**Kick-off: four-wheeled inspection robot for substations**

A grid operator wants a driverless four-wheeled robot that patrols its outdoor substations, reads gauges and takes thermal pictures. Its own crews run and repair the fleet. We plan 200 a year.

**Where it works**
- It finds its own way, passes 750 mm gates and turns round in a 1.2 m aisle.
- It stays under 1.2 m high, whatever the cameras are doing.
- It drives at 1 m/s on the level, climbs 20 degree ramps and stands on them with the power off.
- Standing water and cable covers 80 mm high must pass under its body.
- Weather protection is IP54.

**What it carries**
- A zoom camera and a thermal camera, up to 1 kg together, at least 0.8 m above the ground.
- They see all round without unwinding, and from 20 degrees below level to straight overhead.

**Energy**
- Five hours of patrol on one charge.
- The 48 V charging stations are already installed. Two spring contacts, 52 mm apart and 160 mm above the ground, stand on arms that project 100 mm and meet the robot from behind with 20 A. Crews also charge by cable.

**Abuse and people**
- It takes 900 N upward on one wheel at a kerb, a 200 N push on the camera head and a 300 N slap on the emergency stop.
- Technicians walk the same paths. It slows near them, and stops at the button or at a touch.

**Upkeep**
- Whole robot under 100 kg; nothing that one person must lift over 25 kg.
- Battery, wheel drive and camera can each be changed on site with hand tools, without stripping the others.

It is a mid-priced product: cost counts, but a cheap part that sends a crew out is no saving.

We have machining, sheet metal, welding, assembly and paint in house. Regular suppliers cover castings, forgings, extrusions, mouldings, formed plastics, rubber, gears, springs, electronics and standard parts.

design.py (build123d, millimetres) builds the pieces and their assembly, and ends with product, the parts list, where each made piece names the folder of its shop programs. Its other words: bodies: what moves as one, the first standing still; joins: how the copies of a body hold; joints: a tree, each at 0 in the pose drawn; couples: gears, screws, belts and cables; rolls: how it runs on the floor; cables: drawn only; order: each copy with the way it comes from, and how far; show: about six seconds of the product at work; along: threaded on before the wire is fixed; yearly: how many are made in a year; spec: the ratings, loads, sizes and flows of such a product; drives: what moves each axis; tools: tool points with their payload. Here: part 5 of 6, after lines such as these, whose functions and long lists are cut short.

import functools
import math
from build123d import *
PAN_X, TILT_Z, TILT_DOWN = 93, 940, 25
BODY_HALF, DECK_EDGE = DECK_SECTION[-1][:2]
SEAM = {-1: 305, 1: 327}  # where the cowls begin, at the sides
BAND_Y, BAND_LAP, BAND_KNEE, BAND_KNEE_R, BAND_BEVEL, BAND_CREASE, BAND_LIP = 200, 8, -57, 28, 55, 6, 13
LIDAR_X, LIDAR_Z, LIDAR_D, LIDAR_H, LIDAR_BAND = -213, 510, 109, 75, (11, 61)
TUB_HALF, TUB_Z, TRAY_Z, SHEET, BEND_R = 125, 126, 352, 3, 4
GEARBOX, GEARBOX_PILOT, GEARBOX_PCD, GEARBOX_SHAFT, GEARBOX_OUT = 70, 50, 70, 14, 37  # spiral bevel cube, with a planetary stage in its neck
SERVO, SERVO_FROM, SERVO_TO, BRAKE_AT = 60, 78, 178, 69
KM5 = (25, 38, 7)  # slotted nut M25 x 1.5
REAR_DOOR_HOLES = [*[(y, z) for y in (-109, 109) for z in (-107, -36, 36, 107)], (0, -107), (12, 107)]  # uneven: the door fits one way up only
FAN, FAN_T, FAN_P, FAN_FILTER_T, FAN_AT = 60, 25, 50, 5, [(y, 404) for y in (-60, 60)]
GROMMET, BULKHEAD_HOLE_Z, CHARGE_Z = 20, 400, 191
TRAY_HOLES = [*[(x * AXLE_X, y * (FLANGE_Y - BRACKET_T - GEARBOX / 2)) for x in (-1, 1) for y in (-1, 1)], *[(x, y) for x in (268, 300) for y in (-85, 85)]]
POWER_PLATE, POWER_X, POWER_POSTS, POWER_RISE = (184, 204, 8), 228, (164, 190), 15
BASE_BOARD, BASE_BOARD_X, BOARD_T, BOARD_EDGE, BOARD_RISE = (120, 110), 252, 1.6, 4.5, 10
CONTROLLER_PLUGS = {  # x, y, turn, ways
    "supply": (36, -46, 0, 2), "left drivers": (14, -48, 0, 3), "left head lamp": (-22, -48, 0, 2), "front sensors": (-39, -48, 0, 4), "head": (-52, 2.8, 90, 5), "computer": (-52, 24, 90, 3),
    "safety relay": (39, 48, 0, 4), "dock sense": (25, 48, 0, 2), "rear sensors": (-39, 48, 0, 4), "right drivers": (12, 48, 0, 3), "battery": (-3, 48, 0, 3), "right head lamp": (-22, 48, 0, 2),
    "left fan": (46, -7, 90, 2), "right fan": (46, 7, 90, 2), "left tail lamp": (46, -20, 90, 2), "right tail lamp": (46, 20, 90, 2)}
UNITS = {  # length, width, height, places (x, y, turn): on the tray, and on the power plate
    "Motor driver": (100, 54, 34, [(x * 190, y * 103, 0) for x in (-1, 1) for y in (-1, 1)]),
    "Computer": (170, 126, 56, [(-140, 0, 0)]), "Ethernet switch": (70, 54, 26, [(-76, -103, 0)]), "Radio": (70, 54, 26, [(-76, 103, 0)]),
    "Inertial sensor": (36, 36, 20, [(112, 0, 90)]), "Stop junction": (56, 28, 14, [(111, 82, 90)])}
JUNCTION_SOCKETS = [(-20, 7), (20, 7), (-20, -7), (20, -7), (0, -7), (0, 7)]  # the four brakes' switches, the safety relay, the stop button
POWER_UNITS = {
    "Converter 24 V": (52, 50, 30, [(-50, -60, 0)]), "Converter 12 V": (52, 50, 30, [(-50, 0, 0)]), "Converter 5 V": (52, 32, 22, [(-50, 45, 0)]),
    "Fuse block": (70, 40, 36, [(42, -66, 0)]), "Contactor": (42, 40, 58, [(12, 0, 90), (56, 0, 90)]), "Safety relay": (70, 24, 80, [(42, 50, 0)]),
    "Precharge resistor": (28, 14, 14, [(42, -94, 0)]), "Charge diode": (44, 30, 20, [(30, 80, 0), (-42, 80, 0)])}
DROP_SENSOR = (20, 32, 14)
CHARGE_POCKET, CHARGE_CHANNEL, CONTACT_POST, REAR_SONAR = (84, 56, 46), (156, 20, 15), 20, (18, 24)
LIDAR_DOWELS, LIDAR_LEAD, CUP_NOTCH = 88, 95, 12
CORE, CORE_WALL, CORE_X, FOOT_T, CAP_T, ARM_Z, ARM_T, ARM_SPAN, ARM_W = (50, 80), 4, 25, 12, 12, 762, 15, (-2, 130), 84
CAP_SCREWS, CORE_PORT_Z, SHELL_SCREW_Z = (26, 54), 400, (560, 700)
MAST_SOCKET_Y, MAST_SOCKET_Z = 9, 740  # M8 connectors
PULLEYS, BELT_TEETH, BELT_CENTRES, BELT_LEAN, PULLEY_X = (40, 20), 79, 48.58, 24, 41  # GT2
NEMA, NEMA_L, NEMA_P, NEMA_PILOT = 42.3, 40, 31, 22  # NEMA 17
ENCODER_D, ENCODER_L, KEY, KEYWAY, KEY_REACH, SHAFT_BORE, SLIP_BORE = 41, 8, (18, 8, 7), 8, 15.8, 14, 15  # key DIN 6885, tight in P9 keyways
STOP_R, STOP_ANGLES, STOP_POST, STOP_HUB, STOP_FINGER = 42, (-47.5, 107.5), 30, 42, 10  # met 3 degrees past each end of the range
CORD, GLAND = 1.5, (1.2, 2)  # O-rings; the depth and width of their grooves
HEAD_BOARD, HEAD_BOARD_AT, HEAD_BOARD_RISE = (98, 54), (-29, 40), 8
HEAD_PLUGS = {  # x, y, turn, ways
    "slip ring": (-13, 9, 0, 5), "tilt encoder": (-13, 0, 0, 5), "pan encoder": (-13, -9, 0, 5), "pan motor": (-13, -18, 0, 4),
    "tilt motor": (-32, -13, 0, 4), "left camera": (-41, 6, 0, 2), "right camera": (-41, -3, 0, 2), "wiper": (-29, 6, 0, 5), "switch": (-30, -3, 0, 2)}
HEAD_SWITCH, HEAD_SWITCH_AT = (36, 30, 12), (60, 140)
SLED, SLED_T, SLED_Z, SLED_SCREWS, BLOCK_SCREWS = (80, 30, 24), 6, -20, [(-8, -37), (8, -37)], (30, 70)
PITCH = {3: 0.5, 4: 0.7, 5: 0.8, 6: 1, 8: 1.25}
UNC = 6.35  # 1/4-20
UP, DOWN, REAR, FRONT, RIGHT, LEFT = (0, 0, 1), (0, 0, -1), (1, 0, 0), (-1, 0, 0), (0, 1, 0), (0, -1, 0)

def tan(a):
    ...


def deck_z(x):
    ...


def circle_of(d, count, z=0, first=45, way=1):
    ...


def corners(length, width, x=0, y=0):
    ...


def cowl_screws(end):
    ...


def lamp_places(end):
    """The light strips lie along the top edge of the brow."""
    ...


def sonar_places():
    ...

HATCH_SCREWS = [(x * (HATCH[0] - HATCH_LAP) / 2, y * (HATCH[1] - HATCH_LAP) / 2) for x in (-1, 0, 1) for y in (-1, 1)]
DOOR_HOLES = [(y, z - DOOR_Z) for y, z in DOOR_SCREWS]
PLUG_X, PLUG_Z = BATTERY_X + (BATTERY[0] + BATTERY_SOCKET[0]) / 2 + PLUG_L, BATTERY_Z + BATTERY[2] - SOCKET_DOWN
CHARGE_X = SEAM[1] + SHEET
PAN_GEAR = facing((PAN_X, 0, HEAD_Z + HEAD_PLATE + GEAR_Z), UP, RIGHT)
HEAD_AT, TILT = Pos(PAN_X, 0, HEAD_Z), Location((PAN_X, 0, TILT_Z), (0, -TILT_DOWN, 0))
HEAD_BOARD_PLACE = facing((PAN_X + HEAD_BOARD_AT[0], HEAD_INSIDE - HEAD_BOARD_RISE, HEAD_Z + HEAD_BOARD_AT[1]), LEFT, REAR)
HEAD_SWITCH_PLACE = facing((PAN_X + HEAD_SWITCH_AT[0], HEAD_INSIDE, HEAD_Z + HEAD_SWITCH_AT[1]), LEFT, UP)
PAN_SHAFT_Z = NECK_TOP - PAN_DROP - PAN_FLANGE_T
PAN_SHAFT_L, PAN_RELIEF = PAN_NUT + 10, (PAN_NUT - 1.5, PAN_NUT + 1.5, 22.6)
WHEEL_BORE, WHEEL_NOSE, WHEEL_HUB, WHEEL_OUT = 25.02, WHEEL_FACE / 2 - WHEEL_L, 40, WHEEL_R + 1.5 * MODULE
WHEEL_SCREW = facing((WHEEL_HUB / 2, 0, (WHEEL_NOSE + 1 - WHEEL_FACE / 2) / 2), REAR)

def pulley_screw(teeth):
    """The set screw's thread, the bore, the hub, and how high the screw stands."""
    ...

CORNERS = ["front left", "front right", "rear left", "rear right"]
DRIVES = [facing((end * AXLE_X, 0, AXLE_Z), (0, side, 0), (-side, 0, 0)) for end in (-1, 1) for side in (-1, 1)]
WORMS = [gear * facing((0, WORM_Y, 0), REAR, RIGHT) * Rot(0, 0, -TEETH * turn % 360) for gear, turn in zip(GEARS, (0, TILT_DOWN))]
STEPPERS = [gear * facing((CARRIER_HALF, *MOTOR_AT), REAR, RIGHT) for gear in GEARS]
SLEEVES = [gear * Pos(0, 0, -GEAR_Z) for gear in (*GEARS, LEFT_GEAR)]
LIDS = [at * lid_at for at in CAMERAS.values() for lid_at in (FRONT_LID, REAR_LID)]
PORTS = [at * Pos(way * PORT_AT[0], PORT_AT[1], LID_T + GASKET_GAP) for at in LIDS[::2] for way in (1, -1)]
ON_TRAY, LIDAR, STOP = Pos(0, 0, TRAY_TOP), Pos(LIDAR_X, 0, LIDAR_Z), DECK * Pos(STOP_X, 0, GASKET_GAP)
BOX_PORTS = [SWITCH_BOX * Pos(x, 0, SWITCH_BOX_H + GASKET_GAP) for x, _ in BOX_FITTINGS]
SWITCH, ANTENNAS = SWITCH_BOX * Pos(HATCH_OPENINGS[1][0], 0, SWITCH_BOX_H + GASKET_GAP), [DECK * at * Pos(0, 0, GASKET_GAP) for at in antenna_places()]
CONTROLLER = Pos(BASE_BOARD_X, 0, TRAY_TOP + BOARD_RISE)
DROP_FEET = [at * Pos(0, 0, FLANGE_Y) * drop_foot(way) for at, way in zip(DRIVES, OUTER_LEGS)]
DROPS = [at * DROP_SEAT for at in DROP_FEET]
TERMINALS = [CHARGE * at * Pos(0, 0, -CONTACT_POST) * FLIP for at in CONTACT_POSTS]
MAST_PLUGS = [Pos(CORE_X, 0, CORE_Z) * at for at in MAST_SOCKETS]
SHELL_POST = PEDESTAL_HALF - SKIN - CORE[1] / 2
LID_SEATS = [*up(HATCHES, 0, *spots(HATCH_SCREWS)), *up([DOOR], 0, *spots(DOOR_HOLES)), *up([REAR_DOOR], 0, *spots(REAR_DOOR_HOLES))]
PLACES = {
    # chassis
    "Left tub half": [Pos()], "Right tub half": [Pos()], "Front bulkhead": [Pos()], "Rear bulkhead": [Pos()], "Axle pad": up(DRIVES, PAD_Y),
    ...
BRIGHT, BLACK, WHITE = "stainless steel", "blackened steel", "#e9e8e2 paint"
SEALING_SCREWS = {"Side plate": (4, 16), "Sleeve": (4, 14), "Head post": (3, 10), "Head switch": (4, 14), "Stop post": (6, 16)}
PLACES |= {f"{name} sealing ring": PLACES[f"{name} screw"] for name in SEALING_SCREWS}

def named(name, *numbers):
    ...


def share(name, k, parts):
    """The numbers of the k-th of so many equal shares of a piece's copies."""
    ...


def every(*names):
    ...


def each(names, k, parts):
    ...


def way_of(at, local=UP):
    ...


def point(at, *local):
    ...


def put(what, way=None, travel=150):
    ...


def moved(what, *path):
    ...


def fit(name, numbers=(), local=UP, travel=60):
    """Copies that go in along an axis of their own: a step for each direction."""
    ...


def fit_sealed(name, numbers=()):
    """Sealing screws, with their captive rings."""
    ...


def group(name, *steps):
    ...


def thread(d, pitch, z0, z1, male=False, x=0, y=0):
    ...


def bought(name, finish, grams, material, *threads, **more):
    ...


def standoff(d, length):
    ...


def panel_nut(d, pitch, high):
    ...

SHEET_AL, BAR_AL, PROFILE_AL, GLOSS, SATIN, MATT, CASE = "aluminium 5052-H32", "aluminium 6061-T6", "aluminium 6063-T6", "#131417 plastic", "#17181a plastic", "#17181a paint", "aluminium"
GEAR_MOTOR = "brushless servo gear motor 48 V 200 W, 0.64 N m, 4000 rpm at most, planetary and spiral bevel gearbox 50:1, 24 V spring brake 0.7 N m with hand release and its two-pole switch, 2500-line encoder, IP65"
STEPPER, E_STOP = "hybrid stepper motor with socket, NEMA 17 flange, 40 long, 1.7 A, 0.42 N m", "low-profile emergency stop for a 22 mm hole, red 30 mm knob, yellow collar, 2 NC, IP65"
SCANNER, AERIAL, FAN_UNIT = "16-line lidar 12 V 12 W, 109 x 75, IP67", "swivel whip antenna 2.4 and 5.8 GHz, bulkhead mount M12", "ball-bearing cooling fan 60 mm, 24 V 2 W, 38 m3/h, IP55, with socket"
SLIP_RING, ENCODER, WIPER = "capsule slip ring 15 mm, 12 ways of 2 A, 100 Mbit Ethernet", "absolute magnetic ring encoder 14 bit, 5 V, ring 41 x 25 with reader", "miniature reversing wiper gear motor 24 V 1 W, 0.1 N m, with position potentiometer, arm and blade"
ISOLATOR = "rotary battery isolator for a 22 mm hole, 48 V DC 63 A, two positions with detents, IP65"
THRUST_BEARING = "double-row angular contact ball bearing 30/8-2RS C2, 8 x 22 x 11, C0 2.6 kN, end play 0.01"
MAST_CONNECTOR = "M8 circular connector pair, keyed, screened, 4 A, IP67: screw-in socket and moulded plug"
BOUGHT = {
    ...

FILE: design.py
    "Worm nut": bought("thin self-locking nut M8x1, all metal, 13 across flats", "zinc steel", 3, "steel", thread(8, 1, 0, 4)),
    "Lidar dowel": {"bought": "ISO2338 4x10"}, "Bracket dowel": {"bought": "ISO2338 6x20"}, "Side plate dowel": {"bought": "ISO2338 3x10"}, "Carrier dowel": {"bought": "ISO2338 4x12"},
    "Lidar diamond pin": bought("diamond locating pin 4 x 10, straight, press-fit shank m6 x 6, hardened and ground", "steel", 0.8, "steel"),
    "Lidar screw": bought("socket cap screw 1/4-20 UNC x 3/8, stainless", BRIGHT, 5, "stainless steel 304", thread(UNC, 1.27, 0, -9.5, True)),
    "Hub set screw": bought("set screw ISO 4027 M4 x 16, cone point, stainless", BRIGHT, 1.2, "stainless steel 304", thread(4, 0.7, 0, -14.2, True)),
    "Tow eye": bought("eye bolt DIN580 M8, 140 kg, steel C15E, zinc-plated", "zinc steel", 47, "forged steel C15E", thread(8, 1.25, -13, 0, True)),
    "Carrier washer": bought("sealing washer for M4, 10 x 1, stainless with a bonded lip", BRIGHT, 0.5, "stainless steel 304"),
    "Head gasket": bought("O-ring 220 x 1.5, silicone, 50 Shore A", "#d8d8d2 rubber", 1.4, "silicone"),
    **{f"{name} vent": bought("pressure-equalising membrane vent M6, IP67", BRIGHT, 4, "stainless steel 304", thread(6, 1, 0, -7, True)) for name in ("Head", "Speaker")},
    **{f"{side} band seal": bought("self-adhesive sponge sealing strip, hollow D 5 x 4.5, EPDM, 680 long", "black rubber", 5, "foam", flexible=True) for side in ("Left", "Right")},
    "Worm wheel": bought("throated worm wheel, module 1.25, 50 teeth, for a single-start right-hand worm of 16, bronze CuSn12, bore 25 H7, keyway 8 P9", "bronze", 300, "phosphor bronze",
                         {"male": False, "d": 4, "pitch": 0.7, "from": point(WHEEL_SCREW, 0, 0, 0), "to": point(WHEEL_SCREW, 0, 0, KEY_REACH - WHEEL_HUB / 2)}),
    **{f"{name} O-ring": {"bought": f"ORING {bore}x{CORD}"} for name, bore in (("Housing", 54), ("Sleeve", 45), ("Hub", 33), ("Shaft", 25))},
    **{f"{name} seal": bought(f"flat rubber washer {bore} x {outside} x 1, EPDM", "black rubber", grams, "rubber EPDM") for name, bore, outside, grams in (("Panel", 22, 34, 0.6), ("Antenna", 12, 28, 0.6), ("Port", 16, 20, 0.15), ("Box", 16, 20, 0.15), ("Socket", 22, 27, 0.25))},
    "Gasket spacer": bought("aluminium round spacer M4 x 2, plain, outside 8", CASE, 0.2, BAR_AL),
    "Wave washer": bought("wave spring washer 25 x 35 x 0.4, for 25 mm shaft, 60 N", "steel", 1.4, "spring steel", flexible=True),
    "Pan wave washer": bought("wave spring washer 31 x 36.5 x 0.6, for a 37 mm bearing bore, 80 N", "steel", 1.4, "spring steel", flexible=True),
    **{f"{name} bearing {ring}": {"bought": f"BEARING {size}"} for name, size in (("Wheel", 6205), ("Head", 6805), ("Worm", 608)) for ring in ("inner", "outer")},
    "Thrust bearing outer": bought(THRUST_BEARING, "steel", 15, "bearing steel 100Cr6"), "Thrust bearing inner": bought(THRUST_BEARING, "steel", 5, "bearing steel 100Cr6"),
    **{f"{side} shaft bung": bought(f"slit multiple sealing insert for a 14 mm bore, 10 long, for cables of {leads}, EPDM, 40 Shore A", "black rubber", 1.8, "rubber EPDM") for side, leads in (("Left", "4, 3.5 and 3"), ("Right", "4 and 3.5"))},
    "Desiccant": bought("self-adhesive desiccant pad 50 x 40 x 8, 10 g of molecular sieve", "white plastic", 11, "felt"),
    "Power post": standoff(4, POWER_RISE), "Controller post": standoff(3, BOARD_RISE), "Head board post": standoff(3, HEAD_BOARD_RISE), "Stop post": standoff(6, STOP_POST),
    "Contact post": standoff(4, CONTACT_POST), "Cable lug": bought("tubular cable lug 4 mm2 M4, angled, tinned copper", "nickel", 2, "copper"),
    "Slip ring post": bought("hexagon standoff M3 x 15, male and female, brass", "nickel", 3, "brass", thread(3, 0.5, 15, 2), thread(3, 0.5, 0, -6, True)),
    "Shell post": bought(f"hexagon standoff M4 x {SHELL_POST:g}, male and female, brass", "nickel", 6, "brass", thread(4, 0.7, SHELL_POST, 2), thread(4, 0.7, 0, -6, True)),
    "Grommet": bought("rubber grommet for a 20 mm hole, 20 x 15, 3 mm panel", "black rubber", 2.2, "rubber", flexible=True),
    "Core grommet": bought("rubber grommet for a 20 mm hole, 20 x 15, 4 mm panel", "black rubber", 2.4, "rubber", flexible=True),
    "Deck grommet": bought("rubber grommet for a 20 mm hole, 20 x 10, 3 mm panel", "black rubber", 2.8, "rubber", flexible=True),
    "Sealing grommet": bought("rubber grommet for a 20 mm hole, 20 x 11, 3 mm panel", "black rubber", 2.7, "rubber", flexible=True),  # all grommets in tray, bulkheads, door, deck and core are closed round their cables with silicone
    "Battery": bought("LiFePO4 battery pack 48 V 35 Ah, 50 A, steel case, with protection board, thermistors, CAN and a drawer connector", "#2b3038 paint", 18500, "steel"),
    "Battery plug": bought("floating drawer connector 75 A with signal pins and guide cones", "black plastic", 60, "PBT"),
    "Battery strap": bought("nylon webbing strap 20 x 1.5, 300 long, with an eyelet for M5 and a stainless snap hook", "black plastic", 25, "PA6", flexible=True),
    "Battery buffer": bought("rubber buffer 20 x 35, M4 female", "black rubber", 15, "rubber", thread(4, 0.7, 0, 7)),
    "Motor driver": bought("servo driver 48 V 10 A, 25 A peak, CAN, safe torque off, brake output with its own 24 V input", "#2a2d33 paint", 260, CASE),
    "Computer": bought("fanless industrial computer 12 V 35 W", CASE, 1400, CASE), "Ethernet switch": bought("Ethernet switch, 5 ports, 5 V 3 W", "#3a4a66 paint", 170, "steel"),
    "Radio": bought("wireless client 2.4 and 5.8 GHz, 12 V 6 W", "grey paint", 170, CASE), "Inertial sensor": bought("inertial measurement unit 5 V 0.5 W", "#c0281e paint", 45, CASE),
    "Converter 24 V": bought("DC-DC converter 48 V to 24 V 6 A", CASE, 160, CASE), "Converter 12 V": bought("DC-DC converter 48 V to 12 V 8 A", CASE, 160, CASE),
    "Converter 5 V": bought("DC-DC converter 48 V to 5 V 3 A", CASE, 70, CASE), "Fuse block": bought("fuse block 58 V with minus bar: 40 A drives, 3 x 5 A converters", "black plastic", 150, "PA6"),
    "Contactor": bought("DC contactor 48 V 50 A, mirror contact, coil 24 V with suppressor", "black plastic", 190, "PA6"),
    "Safety relay": bought("safety relay 24 V: two stop channels, two 8k2 safety edge inputs, isolated enable input, monitored reset, feedback loop, 4 contacts of 3 A, one closing 0.5 s late", "yellow plastic", 160, "PA6"),
    "Precharge resistor": bought("aluminium-clad wirewound resistor 47 ohm 25 W", CASE, 14, CASE),
    "Charge diode": bought("ideal diode module 80 V 30 A, with 25 A fuse and a sense output", CASE, 55, CASE),
    "Reset button": bought("momentary push button M16, 1 NO, 24 V, IP67", "#2a5cb8 plastic", 18, "brass", thread(16, 1, 0, -14, True)),
    "Charge socket": bought("keyed charging socket M22, 2 poles for 4 mm2, 60 V 30 A, self-closing, IP67", "chrome", 36, "brass", thread(22, 1, 0, -14, True)), "Box nut": panel_nut(16, 1, 2.5), "Socket nut": panel_nut(22, 1, 3),
    "Stop junction": bought("passive safety junction box, six keyed M8 sockets of 4 poles, two channels in series, 24 V 2 A", "yellow plastic", 55, "PA6",
                            *[thread(8, 1, UNITS["Stop junction"][2] + 9, UNITS["Stop junction"][2] + 2, True, x, y) for x, y in JUNCTION_SOCKETS]),
    "Junction plug": bought("moulded circular plug M8, keyed, 4 poles, with coupling nut", "black plastic", 5, "PA6", thread(8, 1, 3.5, 9)),
    "Safety edge": bought("self-adhesive safety edge 14 x 8 x 180, through-wired, two leads with plugs, no resistor, EPDM, IP67", "black rubber", 20, "rubber EPDM"),
    "Edge resistor": bought("self-adhesive end resistor 8k2 for safety edges, potted, with socket, IP67", "yellow plastic", 1.2, "PA6"),
    "Rear sonar": bought("ultrasonic range sensor 18 x 24, push-in, beam 70 degrees wide and 35 high, 5 V, IP67", "black plastic", 14, "PBT"),
    "Fan filter": bought("fan filter guard 60 mm with G3 mat", "black plastic", 9, "PA6"),
    "Mast socket": bought(MAST_CONNECTOR, "nickel", 6, "brass", thread(8, 1.25, 0, -6, True)), "Head plug": bought(MAST_CONNECTOR, "black plastic", 5, "PA6"),
    "Head switch": bought("embedded Ethernet switch, 3 ports of 100 Mbit, 24 V 1 W", "#3a4a66 paint", 25, CASE),
    "Drop sensor": bought("time-of-flight drop sensor 5 V, 2 m, 200 Hz, RS-485, IP67", "black plastic", 20, "ABS"),
    "Ultrasonic sensor": bought("ultrasonic range sensor M18, 5 V, IP67", "black plastic", 30, "PBT", thread(18, 1, 0, -30, True)), "Sensor nut": panel_nut(18, 1, 4),
    "Fan frame": bought(FAN_UNIT, "black plastic", 38, "PBT"), "Fan rotor": bought(FAN_UNIT, "dark grey plastic", 26, "PBT"),
    "Filter mat": bought("air filter mat G3, 104 x 66 x 3, with adhesive rim", "white plastic", 1, "felt"),
    "Brush": bought("self-adhesive strip brush 64 x 28, nylon bristles", "dark grey plastic", 5, "PA6"),
    "Gearbox": bought(GEAR_MOTOR, MATT, 1250, CASE, *[thread(5, 0.8, 0, -12, False, *tuple(at.position)[:2]) for at in circle_of(GEARBOX_PCD, 4)]),
    "Wheel motor": bought(GEAR_MOTOR, "#8794a8 paint", 1150, CASE), "Gearbox output": bought(GEAR_MOTOR, "steel", 85, "steel"), "Brake lever": bought(GEAR_MOTOR, "zinc steel", 10, "steel"),
    "Brake switch": bought(GEAR_MOTOR, "black plastic", 3, "PBT"),
    "Axle seal": bought("rotary shaft seal 35 x 52 x 7, type AS, nbr", "black rubber", 18, "rubber"), "Pan seal": bought("rotary shaft seal 28 x 40 x 7, type AS, nbr", "black rubber", 10, "rubber"),
    "Tilt seal": bought("rotary shaft seal 25 x 40 x 7, type AS, nbr", "black rubber", 12, "rubber"),
    **{name: bought("slotted lock nut KM5, M25 x 1.5, self-locking", "steel", 28, "steel", thread(25, 1.5, 0, KM5[2])) for name in ("Axle nut", "Pan nut")},
    "Tyre": bought("foam-filled tyre 300 x 100 for an 8.5 inch two-part rim, 80 kg", "#1c1c1e rubber", 1700, "rubber"),
    "Head lamp": bought("self-adhesive LED light strip, white, 24 V 3 W, IP67", "white plastic", 10, "PC"), "Tail lamp": bought("self-adhesive LED light strip, red, 24 V 1 W, IP67", "#d8301e plastic", 10, "PC"),
    "Stop collar": bought(E_STOP, "#e8c020 plastic", 14, "PA6", thread(22, 1.5, -13, -0.5, True)), "Stop button": bought(E_STOP, "#c81e28 plastic", 9, "PA6"),
    "Stop contacts": bought(E_STOP, "grey plastic", 28, "PA6"), "Stop nut": bought(E_STOP, "grey plastic", 4, "PA6", thread(22, 1.5, 0, 6)),
    "Switch collar": bought(ISOLATOR, "black plastic", 14, "PA6", thread(22, 1.5, -13, -0.5, True)), "Switch knob": bought(ISOLATOR, "black plastic", 8, "PA6"),
    "Switch contacts": bought(ISOLATOR, "grey plastic", 85, "PA6"), "Switch nut": bought(ISOLATOR, "grey plastic", 4, "PA6", thread(22, 1.5, 0, 6)),
    "Antenna base": bought(AERIAL, "chrome", 40, "brass", thread(12, 1.5, 0, -12, True)), "Antenna whip": bought(AERIAL, BRIGHT, 15, "stainless steel 304"), "Antenna cap": bought(AERIAL, "black plastic", 0.4, "PVC"),
    "Antenna nut": panel_nut(12, 1.5, 2.8),
    "Lidar": bought(SCANNER, CASE, 780, CASE, thread(UNC, 1.27, 0, 9)), "Lidar window": bought(SCANNER, "#12456e plastic", 60, "PC"),
    "Slip ring stator": bought(SLIP_RING, "black plastic", 12, "PA6"), "Slip ring rotor": bought(SLIP_RING, "black plastic", 4, "PA6"),
    "Key": bought("parallel key DIN6885 A 8 x 7 x 18, steel C45", "steel", 7, "steel C45"), "Worm clip": bought("shaft circlip DIN 471 8 x 0.8, groove 7.6 x 0.9", BLACK, 0.24, "spring steel", flexible=True),
    "Encoder ring": bought(ENCODER, BLACK, 48, "steel"), "Encoder reader": bought(ENCODER, "black plastic", 8, "PBT"),
    "Stepper": bought(STEPPER, MATT, 276, "steel", *[thread(3, 0.5, 0, -4.5, False, x, y) for x, y in corners(NEMA_P, NEMA_P)]), "Stepper shaft": bought(STEPPER, "steel", 4, "stainless steel 303"),
    **{name: bought(f"timing pulley GT2, {teeth} teeth, 6 mm belt, bore {bore}", CASE, grams, BAR_AL, {"male": False, "d": d, "pitch": PITCH[d], "from": [hub / 2, 0, z], "to": [bore / 2, 0, z]})
       for name, teeth, grams in zip(("Worm pulley", "Motor pulley"), PULLEYS, (15, 6)) for d, bore, hub, z in [pulley_screw(teeth)]},
    "Belt": bought("timing belt round-tooth 2 mm, 6 wide, endless, 158 long, 79 teeth", "black rubber", 1.2, "rubber", flexible=True),
    "Glass window": bought("coated glass window 52 x 3", "clear", 16, "glass"), "Germanium window": bought("coated germanium window 52 x 3", "#4a4e52 paint", 34, "glass"),
    "Speaker": bought("waterproof speaker 47 mm, 8 ohm 3 W, with grille", "#8d8a84 plastic", 45, "ABS"),
    "Wiper drive": bought(WIPER, BLACK, 35, "steel", thread(16, 1, 0, -14, True)), "Wiper arm": bought(WIPER, BLACK, 5, "stainless steel 304"), "Wiper blade": bought(WIPER, "black rubber", 0.2, "rubber"),
    "Camera lamp": bought("LED spot lamp M16, 24 V 2 W, IP67", "chrome", 18, CASE, thread(16, 1, 0, -14, True)),
    "Microphone": bought("panel microphone M16, 12 V, IP65", BLACK, 15, CASE, thread(16, 1, 0, -14, True)), "Port nut": panel_nut(16, 1, 2.5),
    "Zoom camera": bought("network camera block 1080p, 30x zoom, 24 V 6 W, with lamp output", "#2a2d33 paint", 320, CASE, *[thread(3, 0.5, SLED_Z, SLED_Z + 7, False, x) for x in BLOCK_SCREWS]),
    "Thermal camera": bought("network thermal camera core 640 x 512, 24 V 4 W, with audio and lamp outputs", "#2a2d33 paint", 240, CASE, *[thread(3, 0.5, SLED_Z, SLED_Z + 7, False, x) for x in BLOCK_SCREWS])}

WHEEL_PIECES = ["Gearbox output", "Wheel bearing inner", "Axle", "Bearing spacer", "Axle nut", "Rim", "Tyre", "Bead ring", "Bead ring screw", "Wheel bolt", "Axle plug"]
HEAD_AXES = ["pan", "tilt"]
BODIES = {
    "chassis": ["Left tub half-1"],
    **{f"{corner} wheel": each(WHEEL_PIECES, k, 4) for k, corner in enumerate(CORNERS)},
    "head": every("Slip ring rotor", "Slip ring post", "Slip ring arm", "Slip ring screw", "Head frame", "Head gasket", "Left side plate", "Right side plate", "Side plate screw", "Bearing sleeve", "Sleeve screw", "Sleeve O-ring",
                  "Pan sleeve", "Pan wave washer", "Side plate dowel", "Head vent", "Carrier washer", "Carrier dowel", "Head switch", "Head switch screw", "Head switch nut",
                  "Head bearing outer", "Pan seal", "Tilt seal", "Worm carrier", "Carrier screw", "Worm bearing outer", "Encoder reader", "Reader screw", "Motor plate", "Motor plate screw", "Stepper",
                  "Stepper screw", "Belt", "Head board", "Head board post", "Head post screw", "Head board screw", "Stop post", "Stop post screw",
                  "Thrust bearing outer", "Bearing retainer", "Retainer screw", *[f"{name} sealing ring" for name in SEALING_SCREWS]),
    "cameras": every("Tilt shaft", "Stop arm", "Wave washer", "Shaft O-ring", "Hub O-ring", "Tilt hub", "Hub screw", "Hub set screw", "Left camera tube", "Right camera tube", "Camera gasket", "Window plate", "Rear plate", "Speaker plate", "Lid screw",
                     "Glass window", "Germanium window", "Speaker", "Speaker vent", "Wiper drive", "Camera lamp", "Microphone", "Port seal", "Port nut", "Camera sled", "Sled screw", "Zoom camera", "Thermal camera", "Camera screw",
                     "Sun hood", "Hood screw", "Purge screw", "Left shaft bung", "Right shaft bung", "Desiccant") + named("Key", 2, 3) + named("Head bearing inner", 3, 4) + ["Worm wheel-2", "Wheel set screw-2", "Encoder ring-2"],
    **{f"{axis} worm": each(["Worm", "Worm bearing inner", "Thrust bearing inner", "Worm clip", "Worm nut", "Worm pulley", "Worm pulley screw"], k, 2) for k, axis in enumerate(HEAD_AXES)},
    **{f"{axis} rotor": each(["Stepper shaft", "Motor pulley", "Motor pulley screw"], k, 2) for k, axis in enumerate(HEAD_AXES)},
    **{f"{corner} brake lever": [lever] for corner, lever in zip(CORNERS, named("Brake lever"))},
    "wiper": every("Wiper arm", "Wiper blade"), "stop button": ["Stop button-1"], "switch knob": ["Switch knob-1"]}


def hinge(name, on, moves, at, axis=None, **more):
    return {"name": name, "type": "hinge", "on": on, "moves": moves, "at": point(at, 0, 0, 0), "axis": list(axis or way_of(at)), **more}


JOINTS = [
    *[hinge(f"{corner} wheel", "chassis", f"{corner} wheel", at, LEFT) for corner, at in zip(CORNERS, PLACES["Rim"])],
    hinge("pan", "chassis", "head", PAN_GEAR), hinge("tilt", "head", "cameras", TILT, RIGHT, range=[TILT_DOWN - 30, TILT_DOWN + 90]),
    *[hinge(f"{axis} worm", "head", f"{axis} worm", at) for axis, at in zip(HEAD_AXES, WORMS)],
    *[hinge(f"{axis} rotor", "head", f"{axis} rotor", at) for axis, at in zip(HEAD_AXES, STEPPERS)],
    hinge("wiper", "cameras", "wiper", PORTS[0], range=[0, 65]), hinge("main switch", "chassis", "switch knob", SWITCH, range=[0, 90], holds_by=["Switch knob-1", "Switch collar-1"]),
    *[hinge(f"{corner} brake release", "chassis", f"{corner} brake lever", at, range=[0, 90], holds_by=[f"Brake lever-{n}", f"Wheel motor-{n}"]) for n, (corner, at) in enumerate(zip(CORNERS, PLACES["Brake lever"]), 1)],
    {**hinge("stop", "chassis", "stop button", STOP, way_of(STOP, DOWN), range=[0, 4], holds_by=["Stop button-1", "Stop collar-1"]), "type": "slide"}]

HALVES = every("Left tub half", "Right tub half")
BULKHEADS = every("Front bulkhead", "Rear bulkhead")
WALLS = [wall for wall, holes in zip(HALVES + BULKHEADS * 2, (HATCH_SCREWS, HATCH_SCREWS, DOOR_HOLES, REAR_DOOR_HOLES, cowl_screws(-1), cowl_screws(1))) for _ in holes]
JOINS = [  # the inner rings of the head's bearings are slip fits, held by the pan nut, the wave washer and the worms' clips and nuts
    [*HALVES, "weld"], *[[half, copy, "weld"] for k, half in enumerate(HALVES) for copy in BULKHEADS + named("Axle pad", k + 1, k + 3)],  # TIG
    ["Core tube-1", "Core foot-1", "weld"], ["Core tube-1", "Core cap-1", "weld"],  # TIG
    *[[nut, wall, "press"] for nut, wall in zip(named("Wall nut"), WALLS)],
    *[[nut, f"{sheet}-1", "press"] for sheet in ("Tray", "Bridge") for nut in named(f"{sheet} nut")], *[[nut, HALVES[k % 2], "press"] for k, nut in enumerate(every("Tub nut", "Bonding nut"))],
    *[[nut, sheet, "press"] for name, sheet in (("Plug nut", "Plug bracket-1"), ("Fan nut", "Rear door-1"), ("Shelf nut", "Stop shelf-1")) for nut in named(name)],  # all these nuts are clinched
    *[[copy, f"{seat}-{k + 1}", "press"] for k in range(4) for name, seat in (("Pad nut", "Axle pad"), ("Drop sensor nut", "Drop bracket"), ("Bracket dowel", "Drive bracket")) for copy in each([name], k, 4)],
    *[[dowel, "Head frame-1", "press"] for dowel in [*named("Side plate dowel"), "Carrier dowel-1"]], ["Carrier dowel-2", "Right side plate-1", "press"],
    *[[grommet, wall, "snap"] for grommet, wall in zip(every("Grommet", "Sealing grommet", "Deck grommet", "Core grommet"),
                                                    ["Tray-1"] * 4 + ["Bridge-1"] * 2 + ["Tray-1"] * 4 + BULKHEADS + ["Rear door-1", "Deck-1", "Core tube-1"])],
    *[[copy, f"Bearing housing-{k + 1}", "press"] for k in range(4) for copy in each(["Wheel bearing outer", "Axle seal"], k, 4)],
    *[[copy, f"Axle-{k + 1}", "press"] for k in range(4) for copy in each(["Wheel bearing inner"], k, 4)],
    *[[tyre, rim, "press"] for tyre, rim in zip(named("Tyre"), named("Rim"))], ["Core seal-1", "Core tube-1", "press"],
    ["Head bearing outer-1", "Pan sleeve-1", "press"], ["Pan seal-1", "Pan sleeve-1", "press"],
    *[[copy, f"Bearing sleeve-{n}", "press"] for n in (1, 2) for copy in (f"Head bearing outer-{n + 2}", f"Tilt seal-{n}")],
    *[[copy, f"{seat}-{k + 1}", join] for k in range(2) for name, seat, join in (("Thrust bearing outer", "Worm carrier", "press"), ("Worm clip", "Worm", "snap")) for copy in each([name], k, 2)],
    *[[bung, "Tilt shaft-1", "press"] for bung in every("Left shaft bung", "Right shaft bung")],
    *[[pad, tube, "glue"] for pad, tube in zip(named("Desiccant"), every("Left camera tube", "Right camera tube"))],  # acrylic tape
    ["Encoder ring-2", "Tilt shaft-1", "glue"],  # retaining compound
    *[[dowel, "Lidar base-1", "press"] for dowel in every("Lidar dowel", "Lidar diamond pin")],  # the diamond pin's lands stand square to the line between the two
    ["Glass window-1", "Window plate-1", "glue"], ["Germanium window-1", "Window plate-2", "glue"], ["Speaker-1", "Speaker plate-1", "glue"], ["Slip ring stator-1", "Pan shaft-1", "glue"],  # silicone, which seals them
    ["Slip ring rotor-1", "Slip ring arm-1", "glue"],  # silicone, as a soft coupling
    *[[copy, on, "glue"] for name, on in (("Head lamp", "Front cowl-1"), ("Tail lamp", "Rear cowl-1"), ("Brush", "Charge block-1"), ("Filter mat", "Front bulkhead-1"),
                                         ("Cowl insert", "Rear cowl-1"), ("Left band seal", "Deck-1"), ("Right band seal", "Deck-1")) for copy in named(name)],  # acrylic tape
    *[[edge, cowl, "glue"] for k, cowl in enumerate(every("Front cowl", "Rear cowl")) for edge in each(["Safety edge", "Edge resistor"], k, 2)],  # acrylic tape
    *[[sonar, "Charge block-1", "glue"] for sonar in named("Rear sonar")],  # silicone
    *[[seal, wall, "glue"] for seal, wall in zip(every("Front bay seal", "Rear bay seal"), BULKHEADS)]]  # acrylic tape


def bearing(name, n):
    return [f"{name} bearing outer-{n}", f"{name} bearing inner-{n}"]


def drive_module(k):
    n, out, inward = k + 1, way_of(DRIVES[k]), way_of(DRIVES[k], DOWN)
    hub = group(f"{CORNERS[k]} hub", put([f"Bearing housing-{n}"]), put(bearing("Wheel", 2 * n), out, 50), put([f"Axle seal-{n}"], out, 30), put([f"Axle-{n}"], out, 130),
                put([f"Bearing spacer-{n}"], inward, 90), put(bearing("Wheel", 2 * n - 1), inward, 50), put([f"Axle nut-{n}"], inward, 30))
    sensor = group(f"{CORNERS[k]} drop sensor", put([f"Drop bracket-{n}"]), fit("Drop sensor nut", share("Drop sensor nut", k, 4)), fit("Drop sensor", [n]), fit("Drop sensor screw", share("Drop sensor screw", k, 4)))
    return [hub, sensor, group(f"{CORNERS[k]} drive", put([f"Drive bracket-{n}"]), fit("Bracket dowel", share("Bracket dowel", k, 4), DOWN, 20), fit("Tow eye", [n]) if k < 2 else [],
                       put([f"@{CORNERS[k]} drop sensor"], way_of(DROP_FEET[k]), 40), fit("Drop bracket screw", share("Drop bracket screw", k, 4)),
                       put(each(["Gearbox", "Wheel motor", "Gearbox output", "Brake lever", "Brake switch"], k, 4), inward, 140), fit("Gearbox screw", share("Gearbox screw", k, 4)),
                       put([f"Housing O-ring-{n}"], out, 50), put([f"@{CORNERS[k]} hub"], out, 60), fit("Housing screw", share("Housing screw", k, 4), travel=140))]


def wheel(k):
    n, out = k + 1, way_of(DRIVES[k])
    return [group(f"{CORNERS[k]} tyre and rim", put([f"Rim-{n}"]), put([f"Tyre-{n}"], out), put([f"Bead ring-{n}"], out, 30), fit("Bead ring screw", share("Bead ring screw", k, 4))),
            put([f"@{CORNERS[k]} tyre and rim"], out)]


def worm_drive(k):
    n, out, back = k + 1, way_of(WORMS[k]), way_of(WORMS[k], DOWN)
    motor = group(f"{HEAD_AXES[k]} motor", put([f"Motor plate-{n}"]), put(each(["Stepper", "Stepper shaft"], k, 2), back, 50), fit("Stepper screw", share("Stepper screw", k, 2)))
    return [motor, group(f"{HEAD_AXES[k]} drive", put([f"Worm carrier-{n}"]), put(bearing("Thrust", n), back, 30), put([f"Worm-{n}"], out, 110), put(bearing("Worm", n), out, 50),
                         fit("Worm clip", [n]), fit("Worm nut", [n]), fit("Bearing retainer", [n], DOWN), fit("Retainer screw", share("Retainer screw", k, 2)),
                         fit("Encoder reader", [n]), fit("Reader screw", share("Reader screw", k, 2)), put([f"@{HEAD_AXES[k]} motor"], out, 90),
                         fit("Motor plate screw", share("Motor plate screw", k, 2)), put(each(["Worm pulley", "Motor pulley"], k, 2), out, 40), fit("Worm pulley screw", [n]), fit("Motor pulley screw", [n]),
                         [] if k else [*fit("Slip ring post"), *fit("Slip ring arm"), *fit("Slip ring screw")], {"put": [f"Belt-{n}"], "in_place": "wound"})]  # the endless belt is looped over both pulleys before the motor plate is drawn tight

def camera(k):
    side, name = 2 * k - 1, ("Left", "Right")[k]
    front, rear, inward = way_of(LIDS[2 * k]), way_of(LIDS[2 * k + 1]), (0, -side, 0)
    sled = group(f"{name} sled", put([f"Camera sled-{k + 1}"]), fit(("Zoom camera", "Thermal camera")[k]), fit("Camera screw", share("Camera screw", k, 2)))
    optics = group(f"{name} optics", put([f"Window plate-{k + 1}"]), fit(("Glass window", "Germanium window")[k]), fit("Port seal", share("Port seal", k, 2)),
                   put((every("Wiper drive", "Wiper arm", "Wiper blade"), ["Microphone-1"])[k], front, 60), fit("Camera lamp", [k + 1]),
                   fit("Port nut", share("Port nut", k, 2)), put([f"@{name} sled"], rear, 60), fit("Sled screw", share("Sled screw", k, 2), travel=120))
    hub = group(f"{name} hub", put([f"Tilt hub-{k + 1}"]), fit("Hub O-ring", [k + 1], travel=15), fit("Shaft O-ring", [k + 1], travel=15))
    return [sled, optics, hub, group(f"{name} camera", put([f"{name} camera tube-1"]), put([f"Desiccant-{k + 1}"], rear, 70), put([f"@{name} hub"], inward, 40), fit("Hub screw", share("Hub screw", k, 2)), fit("Camera gasket", [2 * k + 1]),
                                put([f"@{name} optics"], front, 130), fit("Lid screw", share("Lid screw", 2 * k, 4)),
                                fit("Sun hood", [k + 1]), fit("Hood screw", share("Hood screw", k, 2)), fit("Purge screw", [k + 1]), fit("Speaker vent") if k else [])]


def sleeve(n):
    inner, outer = way_of(SLEEVES[n - 1]), way_of(SLEEVES[n - 1], DOWN)
    if n == 1:
        steps = [put(["Pan sleeve-1"]), put(["Pan wave washer-1"], inner, 40), put(bearing("Head", 2), inner, 40), put(["Pan spacer-1"], outer, 60), put(bearing("Head", 1), outer, 40), put(["Pan seal-1"], outer, 30)]
    else:
        steps = [put([f"Bearing sleeve-{n - 1}"]), put(bearing("Head", n + 1), inner, 40), put([f"Tilt seal-{n - 1}"], outer, 30)]
    return group(f"sleeve {n}", steps, put([f"Sleeve O-ring-{n}"], outer, 35))


def carrier_fixed(k):
    return [*fit("Carrier dowel", [k + 1], DOWN, 30), *fit("Carrier washer", share("Carrier washer", k, 2)), *fit("Carrier screw", share("Carrier screw", k, 2))]


def closed(wall, gasket, n, way, travel):
    """A gasket with its spacers, on one of the walls."""
    return [put([f"{gasket}-{n}"], way, travel), put([f"Gasket spacer-{k}" for k, on in enumerate(WALLS[:len(LID_SEATS)], 1) if on == wall], way, travel)]


def band(name, side):
    """It is hooked in under the deck's edge, and swung shut."""
    return {**moved([f"{name} band-1"], (0, 0, -16), (0, side * 200, 0)), "turn": {"at": [0, side * BAND_Y, round(deck_z(-SEAM[-1]) + DECK_EDGE)], "axis": list(REAR), "angle": side * 18}}


# Service: the battery comes out by the front cowl and its door, a drive from outside once its wheel is off. With pedestal shells, their four posts, niche, bands and plinth screws off,
# deck, plinth and lidar slide 210 up the core as one, rest there on the two upper posts, screwed in again, and open on drivers, radio and computer. Their five leads lie in loops
# that are long enough for this, and unplug at stop junction, switch, computer and radio. The head unplugs at the core's two sockets; the slip ring's plugs pass the pan shaft one after the other.
ORDER = group(
    "robot",
    put(HALVES[:1]), put(HALVES[1:], RIGHT), fit("Tub nut", travel=20), fit("Bonding nut", travel=15), fit("Wall nut", range(1, 2 * len(HATCH_SCREWS) + 1), travel=15), fit("Axle pad", local=DOWN, travel=100), fit("Pad nut", travel=20),
    *[[group(f"{name} wall", put([f"{name} bulkhead-1"]), fit("Wall nut", [n for n, wall in enumerate(WALLS, 1) if wall.startswith(name)], travel=15)), put([f"@{name} wall"], way)]
      for name, way in (("Front", FRONT), ("Rear", REAR))],
    fit("Sealing grommet", (5, 6)), fit("Battery strap", travel=340), fit("Left rail", travel=340), fit("Right rail", travel=340), fit("Rail screw"), fit("Bonding screw"),
    *[drive_module(k) for k in range(4)], [put([f"@{corner} drive"], way_of(at)) for corner, at in zip(CORNERS, DRIVES)], fit("Bracket bolt", travel=220),
    group("charging contacts", put(["Charge block-1"]), put(named("Charge contact"), REAR, 60), fit("Contact screw"), fit("Contact nut"), fit("Contact post"), fit("Contact post screw"),
          fit("Cable lug"), fit("Terminal screw"), fit("Rear sonar"), fit("Brush", local=DOWN)),
    put(["@charging contacts"], REAR), fit("Charge block screw"),
    fit("Power post", travel=340), fit("Power post screw"), group("power plate", put(["Power plate-1"]), *[fit(name, travel=100) for name in POWER_UNITS], fit("Power unit screw", travel=100)),
    put(["@power plate"], UP, 360), fit("Power plate screw", travel=340),
    *[closed(half, "Service gasket", n, way, 230) for n, (half, way) in enumerate(zip(HALVES, (LEFT, RIGHT)), 1)], fit("Service cover", travel=230),
    group("switches", put(["Switch box-1"]), fit("Panel seal", [1]), put(every("Switch collar", "Switch knob"), RIGHT, 60), fit("Switch nut", travel=80), fit("Switch contacts", local=DOWN, travel=80),
          fit("Socket seal"), fit("Charge socket"), fit("Socket nut", travel=80), fit("Box seal"), fit("Reset button"), fit("Box nut", travel=80)), put(["@switches"], RIGHT, 230), fit("Service screw", travel=230),
    fit("Front bay seal", travel=15), fit("Rear bay seal", travel=15), fit("Filter mat"),
    group("connector", put(["Plug bracket-1"]), fit("Plug nut", travel=20), fit("Battery plug"), fit("Plug screw", (1, 3))),
    group("electronics", put(["Tray-1"]), put(["@connector"], DOWN, 40), fit("Plug screw", (2, 4)), fit("Tray nut", travel=20), fit("Grommet", range(1, 5)), fit("Sealing grommet", range(1, 5)), fit("Battery keeper"), fit("Keeper screw"),
          *[fit(name, travel=80) for name in UNITS], fit("Unit screw", travel=80), fit("Controller post"), fit("Controller post screw"), fit("Controller board"), fit("Controller screw")),
    put(["@electronics"], UP, 200), fit("Tray screw", travel=150),
    group("core", put(["Core foot-1"]), put(["Core tube-1"], UP, 30), put(["Core cap-1"], UP, 30), fit("Core grommet")), put(["@core"], UP, 200), fit("Foot screw", travel=420), fit("Junction plug", travel=20),
    group("bridge", put(["Bridge-1"]), fit("Bridge nut", travel=30), fit("Grommet", (5, 6))), put(["@bridge"], UP, 430), fit("Bridge screw", travel=420),
    fit("Gasket spacer", range(len(LID_SEATS) + 1, len(LID_SEATS) + 3)), group("shelf", put(["Stop shelf-1"]), fit("Shelf nut", travel=30)), put(["@shelf"], UP, 60), fit("Shelf screw"),
    group("deck", put(["Deck-1"]), fit("Panel seal", [2]), fit("Antenna seal"), put(["Stop collar-1", "Stop button-1"], way_of(STOP), 70), fit("Stop nut"), fit("Stop contacts", local=DOWN),
          [put(each(["Antenna base", "Antenna whip", "Antenna cap"], k, 2), way_of(at), 60) for k, at in enumerate(PLACES["Antenna base"])], fit("Antenna nut"),
          fit("Deck grommet"), fit("Left band seal", local=DOWN), fit("Right band seal", local=DOWN)), put(["@deck"], UP, 380),
    group("lidar", put(["Lidar base-1"]), fit("Lidar dowel"), fit("Lidar diamond pin"), put(["Lidar-1", "Lidar window-1"], UP, 40), fit("Lidar screw"), fit("Plinth", local=DOWN), fit("Lidar base screw")),
    put(["@lidar"], UP, 300), fit("Plinth screw", travel=120), put(["Core seal-1"], UP, 280), fit("Mast socket"),  # the plinth is bedded on butyl tape, which is not drawn
    band("Left", -1), band("Right", 1), fit("Band screw", travel=140), fit("Sill screw", travel=140),
    put(["Battery-1"], FRONT, 480),
    group("door", put(["Battery door-1"]), fit("Battery buffer"), fit("Battery screw")), closed(BULKHEADS[0], "Door gasket", 1, FRONT, 60), put(["@door"], FRONT), fit("Door screw"),
    group("rear door", put(["Rear door-1"]), fit("Fan nut"), fit("Sealing grommet", [7]), put(every("Fan frame", "Fan rotor"), REAR), fit("Fan filter"), fit("Fan screw")),
    closed(BULKHEADS[1], "Rear gasket", 1, REAR, 70), put(["@rear door"], REAR), fit("Rear door screw"), put(["Rain gutter-1"], REAR), fit("Gutter screw"),
    group("front cowl", put(["Front cowl-1"]), fit("Head lamp"), fit("Safety edge", (1, 2)), put(["Edge resistor-1"], REAR, 130), fit("Ultrasonic sensor"), fit("Sensor nut")), put(["@front cowl"], FRONT),
    group("rear cowl", put(["Rear cowl-1"]), fit("Tail lamp"), fit("Safety edge", (3, 4)), put(["Edge resistor-2"], FRONT, 130), put(named("Cowl insert"), REAR, 30)), put(["@rear cowl"], REAR),
    fit("Cowl screw"), put(["Head arm-1"], UP), fit("Arm screw"), put(["Neck-1"], UP),
    sleeve(1), sleeve(2), sleeve(3), worm_drive(0), worm_drive(1), camera(0), camera(1),
    group("tilt shaft", put(["Tilt shaft-1"]), put(["Wave washer-1"], LEFT, 100), put(["Encoder ring-2"], RIGHT, 100), fit("Key", (2, 3)), put(["Worm wheel-2"], RIGHT, 100), fit("Wheel set screw", [2]), put(["Stop arm-1"], LEFT, 100)),
    group("right side", put(["Right side plate-1"]), put(["Head gasket-2"], LEFT, 30), put(["@sleeve 2"], LEFT, 40), fit_sealed("Sleeve", share("Sleeve screw", 1, 3)), fit("Head board post"), fit_sealed("Head post"),
          fit("Head board"), fit("Head board screw"), fit("Head switch"), fit_sealed("Head switch"), fit("Head switch nut"),
          put(["@tilt shaft"], LEFT, 80), moved(["@tilt drive"], (-60, 0, 0), (0, -60, 0)), carrier_fixed(1)),  # the cameras' leads are plugged in here, and drawn through the shaft
    group("left side", put(["Left side plate-1"]), put(["Head gasket-1"], RIGHT, 30), put(["@sleeve 3"], RIGHT, 40), fit_sealed("Sleeve", share("Sleeve screw", 2, 3)), fit("Stop post"), fit_sealed("Stop post")),
    group("head", put(["Head frame-1"]), fit("Side plate dowel", travel=20), fit("Head vent"), moved(["@sleeve 1"], (0, 0, 40), (0, -120, 0)), fit_sealed("Sleeve", share("Sleeve screw", 0, 3)), put(["Pan shaft-1"], DOWN, 120), fit("Key", [1], travel=80),
          moved(["Worm wheel-1"], (0, 0, 45), (0, -120, 0)), fit("Wheel set screw", [1], travel=80), moved(["Encoder ring-1"], (0, 0, 25), (0, -120, 0)), moved(["Pan nut-1"], (0, 0, 15), (0, -120, 0)),
          moved(["Slip ring stator-1", "Slip ring rotor-1"], (0, 0, 30), (0, -120, 0)), moved(["@pan drive"], (4, 0, 0), (0, 0, 62), (0, -140, 0)), carrier_fixed(0),
          put(["@right side"], RIGHT, 180), put(["@left side"], LEFT, 80),
          fit_sealed("Side plate"), put(["Left shaft bung-1"], LEFT, 20), put(["Right shaft bung-1"], RIGHT, 20), put(["@Left camera"], LEFT, 40), put(["@Right camera"], RIGHT, 40), fit("Hub set screw", travel=140),
          fit("Camera gasket", (2, 4)), fit("Rear plate"), fit("Speaker plate"), fit("Speaker"), fit("Lid screw", [*share("Lid screw", 1, 4), *share("Lid screw", 3, 4)])),  # the cameras are plugged in before their rear plates go on
    put(["@head"], UP, 60), fit("Neck screw", travel=80), fit("Head plug", travel=12), fit("Pedestal niche"), fit("Niche screw"), fit("Shell post"), put(["Left pedestal shell-1"], LEFT), put(["Right pedestal shell-1"], RIGHT), fit("Shell screw"),
    *[wheel(k) for k in range(4)], fit("Wheel bolt"), fit("Axle plug"))["steps"]


def lead(d, colour, *corners, body="chassis", bend=4):
    """A cable along a polyline, with a bend of so many diameters at each corner."""
    line = [Vector(p) for p in corners]
    ways = [(b - a).normalized() for a, b in zip(line, line[1:])]
    stations = [(line[0], ways[0])]
    for p, a, b in zip(line[1:], ways, ways[1:]):
        reach = bend * d * tan(a.get_angle(b) / 2)
        stations += [(p - a * reach, a), (p + b * reach, b)]
    stations += [(line[-1], ways[-1])]
    kept = [now for before, now in zip([None, *stations], stations) if not before or (now[0] - before[0]).length > 0.5]
    return {"d": d, "finish": f"{colour} rubber", "through": [[body, [round(v, 2) for v in p], [round(v, 4) for v in way]] for p, way in kept]}


def rising(at, z):
    return [at, (*at[:2], z)]


def socket(name, n, across, z):
    """From a unit's row of sockets up to z."""
    length, _, high, _ = {**UNITS, **POWER_UNITS}[name]
    return rising(point(PLACES[name][n - 1], length / 2 - 8, across, high), z)


def plug(name, z):
    return rising(point(CONTROLLER, *CONTROLLER_PLUGS[name][:2], BOARD_T), z)


def head_plug(name, y):
    x, face, z = point(HEAD_BOARD_PLACE, *HEAD_PLUGS[name][:2], BOARD_T)
    return [(x, face, z), (x, y, z)]


def head_switch(across, y):
    x, face, z = point(HEAD_SWITCH_PLACE, HEAD_SWITCH[0] / 2 - 8, across, HEAD_SWITCH[2])
    return [(x, face, z), (x, y, z)]


def out_of(at, z, length, x=0):
    """From the back of a fitting, along its axis."""
    return [point(at, x, 0, z), point(at, x, 0, z - length)]


def junction(n, z):
    """From a plug on the stop junction up to z."""
    return rising(point(PLACES["Junction plug"][n - 1], 0, 0, 23), z)


def through_tray(hole, dx, dy, *heights):
    return [(TRAY_HOLES[hole][0] + dx, TRAY_HOLES[hole][1] + dy, z) for z in heights]


def link(d, colour, start, end, *between, body="chassis"):
    return lead(d, colour, *start, *between, *end[::-1], body=body)


def power_cables():
    x, z, lane = PLUG_X, PLUG_Z, TUB_HALF - 15

    def from_box(at, across, deep, height):
        """Out of the switch box, and back between the battery and the tub's wall."""
        start = point(at, across, 0, -deep)
        return [start, (start[0], lane, start[2]), (start[0] + 40, lane, height), (140, lane, height)]

    return [
        link(5, "red", [(x, 14, z + 4), (x + 26, 14, z + 4)], from_box(SWITCH, 9, 49, 268), (x + 26, 70, 276)),
        link(5, "red", from_box(SWITCH, -9, 49, 246), socket("Fuse block", 1, -9, 256), (165, 70, 246), (165, -75, 256)),
        link(5, "black", [(x, -14.5, z - 4), (x + 30, -14.5, z - 4)], socket("Fuse block", 1, -14.5, z - 4)),
        link(5, "red", socket("Fuse block", 1, 9, 250), socket("Contactor", 1, 13, 250)), link(5, "red", socket("Contactor", 1, -13, 236), socket("Contactor", 2, 13, 236), (233, -45, 236), (291, -45, 236)),
        *[link(2.5, "red", socket("Precharge resistor", 1, 2 * way, 222 + 2 * way), socket("Contactor", 2, 16 * way, 222 + 2 * way)) for way in (-1, 1)],
        *[link(3.5, "orange", socket("Fuse block", 1, y, top), socket(name, 1, -10, top), (225, y - 66, top)) for name, y, top in (("Converter 24 V", -4, 204), ("Converter 12 V", 0, 209), ("Converter 5 V", 4, 220))],
        *[link(3.5, colour, socket("Charge diode", 1, 3 * side - 7, 244 - 3 * side), out_of(at, 10, -8, 8), (316, 30 + 3 * side, 244 - 3 * side), (316, 3 * side, 215), (316, 3 * side, CHARGE_Z), (336, 3 * side, CHARGE_Z))
          for colour, side, at in zip(("black", "red"), (-1, 1), TERMINALS)],
        link(5, "red", from_box(BOX_PORTS[1], 0, 30, 230), socket("Charge diode", 2, 8, 230), (165, 88, 230)),
        link(5, "red", socket("Charge diode", 2, -8, 258), [(x, 21, z - 4), (x + 36, 21, z - 4)], (x + 36, 56, z - 4)),
        link(5, "red", socket("Charge diode", 1, 1, z - 4), [(x, 4, z - 4), (x + 45, 4, z - 4)]),
        link(3, "blue", from_box(BOX_PORTS[0], 0, 30, 284), socket("Safety relay", 1, 8, 278), (165, 85, 284)),
        *[link(3, "blue", socket("Safety relay", 1, y, top), socket("Contactor", n, 6, top)) for n, y, top in ((1, -8, 262), (2, -5, 254))],
        link(3, "violet", [(x, -4, z + 4), (215, -4, z + 4)], plug("battery", 400), *through_tray(5, -4.5, -1, z + 4, 400)),
        link(2.5, "blue", socket("Charge diode", 1, 5.5, 280), plug("dock sense", 410), *through_tray(7, -3.5, -2.5, 280, 410)),
        link(4, "grey", socket("Safety relay", 1, -1, 255), plug("safety relay", 400), *through_tray(7, 3, -2.5, 300, 400)),
        link(4, "yellow", socket("Safety relay", 1, 3, 255), junction(5, 442), *through_tray(7, 0, 3.5, 300, 442)),
        link(4, "yellow", junction(6, 448), out_of(STOP, -47, 26), (175, 82, 448), (175, -78, 448), (274, -78, 448)),
        link(4.5, "orange", socket("Converter 24 V", 1, 10, 332), plug("supply", 400), *through_tray(6, 0, 4, 332, 400)),
        link(5, "orange", socket("Converter 12 V", 1, 10, 300), socket("Computer", 1, -55, 440), *through_tray(6, 3.5, -2.5, 300, 440)),
        link(4, "orange", socket("Converter 5 V", 1, 10, 314), socket("Ethernet switch", 1, -1, 430), *through_tray(6, -3.5, -2.5, 314, 430)),
        link(3, "orange", socket("Ethernet switch", 1, -8, 416), socket("Inertial sensor", 1, -10, 416), (90, -60, 416))]


def drive_cables(side):
    """Power, CAN and the safety relay's 24 V reach the rear driver, and are looped on to the front one."""
    front, rear, name = (1, 3, "left drivers") if side < 0 else (2, 4, "right drivers")
    top = point(PLACES["Wheel motor"][0], 0, 0, SERVO_TO - SERVO_FROM + 4)[2]
    return [link(6, "orange", socket("Contactor", 2, -7 - 3 * side, 272), socket("Motor driver", rear, side * 21, 415), *through_tray(4 + (side > 0), 2.5, side * 2, 272, 415)),
            link(6, "orange", socket("Motor driver", rear, side * 14, 420), socket("Motor driver", front, side * 21, 420)),
            link(3.5, "yellow", socket("Safety relay", 1, 1 + 4.5 * side, 322), socket("Motor driver", rear, -side * 8, 432), *through_tray(4 + (side > 0), -2.5, side * 4, 322, 432)),
            link(3.5, "yellow", socket("Motor driver", rear, side * 2, 436), socket("Motor driver", front, -side * 8, 436)),
            link(4, "violet", plug(name, 406), socket("Motor driver", rear, -side * 20, 406)), link(4, "violet", socket("Motor driver", rear, -side * 14, 423), socket("Motor driver", front, -side * 14, 423)),
            *[link(d, colour, socket("Motor driver", n, side * y, z), through_tray(n - 1, dx, 0, top, z)) for n in (front, rear) for d, colour, y, z, dx in ((6, "orange", 6, 447, 2.5), (5, "green", -2, 454, -3))],
            *[link(2.5, "yellow", through_tray(n - 1, -0.8, side * 3.9, top, 410), junction(n, 410), (junction(n, 410)[0][0], side * 180, 410)) for n in (front, rear)]]


def bay_cables():
    def forward(name, y, z, dy, dz):
        """Along the tray, and out through bridge and front bulkhead."""
        return [*plug(name, z), (175, y, z), (-245, y, z), (-255, dy, BULKHEAD_HOLE_Z + dz), (-335, dy, BULKHEAD_HOLE_Z + dz)]

    def up_the_core(y, at):
        """To the back of a socket in the core's wall."""
        return [(CORE_X - 8, y, CORE_PORT_Z), (CORE_X - 8, *point(at, 0, 0, 0)[1:]), point(at, 0, 0, -6)]

    def down_to_drop(k):
        """Between bulkhead and cowl, to the sensor's socket."""
        end, side = 2 * (k // 2) - 1, 2 * (k % 2) - 1
        x = end * (SEAM[end] + 8)
        return [point(DROPS[k], 0, -DROP_SENSOR[1] / 2, 5), point(DROPS[k], 0, -DROP_SENSOR[1] / 2 - 14, 5), (x, side * 140, 236), (x, side * 140, 300)]

    def out_of_lidar(y, z):
        return [point(LIDAR, LIDAR_D / 2 + 12, y, LIDAR_BAND[0] / 2), point(LIDAR, LIDAR_LEAD, y, LIDAR_BAND[0] / 2), (LIDAR_X + LIDAR_LEAD, y, z)]

    sonars, rear_sonars, edges = sonar_places(), PLACES["Rear sonar"], [[out_of(at, 0, deep, x) for x, deep in ((-1.4, 22), (1.4, 28))] for at in PLACES["Safety edge"]]
    return [
        lead(5, "grey", *plug("head", CORE_PORT_Z), *up_the_core(CONTROLLER_PLUGS["head"][1], MAST_PLUGS[1])),
        lead(5, "blue", *socket("Ethernet switch", 1, 19, 402), (110, -70, 402), (110, -2.8, CORE_PORT_Z), *up_the_core(-2.8, MAST_PLUGS[0])),
        *[lead(4, colour, point(at, 0, 0, 23), (PAN_X - 2, side * MAST_SOCKET_Y, MAST_SOCKET_Z + 3), (PAN_X, side * 2.5, ARM_Z + ARM_T), (PAN_X, side * 2.5, PAN_SHAFT_Z + PAN_SHAFT_L - 24))
          for colour, side, at in zip(("blue", "grey"), (-1, 1), MAST_PLUGS)],
        link(4, "violet", plug("computer", 430), socket("Computer", 1, 55, 430), (175, 75, 430), (120, 75, 430)), link(3, "grey", socket("Inertial sensor", 1, 13, 425), socket("Computer", 1, 45, 425), (70, 55, 425)),
        link(4, "blue", socket("Computer", 1, -45, 450), socket("Ethernet switch", 1, 8, 450)), link(4, "blue", socket("Ethernet switch", 1, -14, 462), socket("Radio", 1, -8, 462)),
        link(3, "orange", socket("Computer", 1, 35, 440), socket("Radio", 1, -19, 440)),
        link(4, "blue", out_of_lidar(-1.8, 456), socket("Ethernet switch", 1, 3.5, 456), (-235, -1.8, 456), (-235, -50, 456), (-110, -85, 456)),
        link(3, "orange", out_of_lidar(2, 440), socket("Computer", 1, 10, 440), (-220, 2, 440), (-220, 40, 440)),
        *[link(3, "black", out_of(at, -12, 20), socket("Radio", 1, 8 + 6 * side, 468), (190, 111 + 33 * side, 468), (-105, 111 + 33 * side, 468), (-105, 111 + 6 * side, 468)) for at, side in zip(PLACES["Antenna base"], (-1, 1))],
        *[cable for side, name, k in ((-1, "left", 0), (1, "right", 1)) for cable in (
            link(3, "white", forward(f"{name} head lamp", side * 75, 395, side * 3, 2), out_of(lamp_places(-1)[k], 0, 16)),
            link(3, "red", plug(f"{name} tail lamp", 402.5), out_of(lamp_places(1)[k], 0, 16), (318, side * 2, 402.5), (396, side * 2, 402.5), (396, side * 20, 462)),
            link(2.5, "red", plug(f"{name} fan", 397), [(CHARGE_X + 20, side * (FAN_AT[1][0] - FAN / 2), 397), (CHARGE_X + 20, side * 3, 397)], (318, side * 3, 397)))],
        link(3, "green", forward("front sensors", -75, 391, 0, -3), out_of(sonars[0], -40, 13, 3), (-325, -60, 380)),
        *[link(3, "green", out_of(a, -40, 13, -3), out_of(b, -40, 13, 3)) for a, b in zip(sonars, sonars[1:])],
        *[link(3, "green", out_of(sonar, -40, 13, across), down_to_drop(k)) for k, sonar, across in ((0, sonars[0], -3), (1, sonars[-1], -3))],
        link(3, "green", plug("rear sensors", 420), down_to_drop(3), (300, 0, 420), (318, 0, 405), (375, 0, 403), (375, 110, 350)),
        link(3, "green", down_to_drop(3), down_to_drop(2), (350, 120, 330), (350, -120, 330)),
        link(3, "green", plug("rear sensors", 412), out_of(rear_sonars[1], -REAR_SONAR[1], 7), *through_tray(5, 3.5, -4.5, 412, 310), (320, 0, 260), (320, 0, CHARGE_Z + 3), (337, 0, CHARGE_Z + 3)),
        *[link(3, "green", [point(at * Pos(0, 0, -REAR_SONAR[1]), 0, 0, 0), (338, side * 50, CHARGE_Z + 6)], out_of(rear_sonars[2], -REAR_SONAR[1], 14, side * 3), (341, side * 22, CHARGE_Z + 12))
          for side, at in zip((-1, 1), [Pos(0, 0, 5) * flank for flank in rear_sonars])],
        link(2.5, "yellow", edges[0][0], edges[1][0]), link(2.5, "yellow", edges[2][0], edges[3][0]),
        *[link(2.5, "yellow", last[1], out_of(at, 6, -19)) for last, at in zip(edges[::3], PLACES["Edge resistor"])],
        link(2.5, "yellow", socket("Safety relay", 1, 5.5, 266), edges[1][1], *through_tray(7, -4.5, 2, 290, 387), (255, 71, 387), (175, 75, 391), (-245, 75, 391), (-255, 3, 398), (-345, 3, 398), (-345, 3, 280)),
        link(2.5, "yellow", socket("Safety relay", 1, -3, 270), edges[2][1], *through_tray(7, 4.5, 2, 290, 385), (318, 0, 400), (385, 0, 400))]
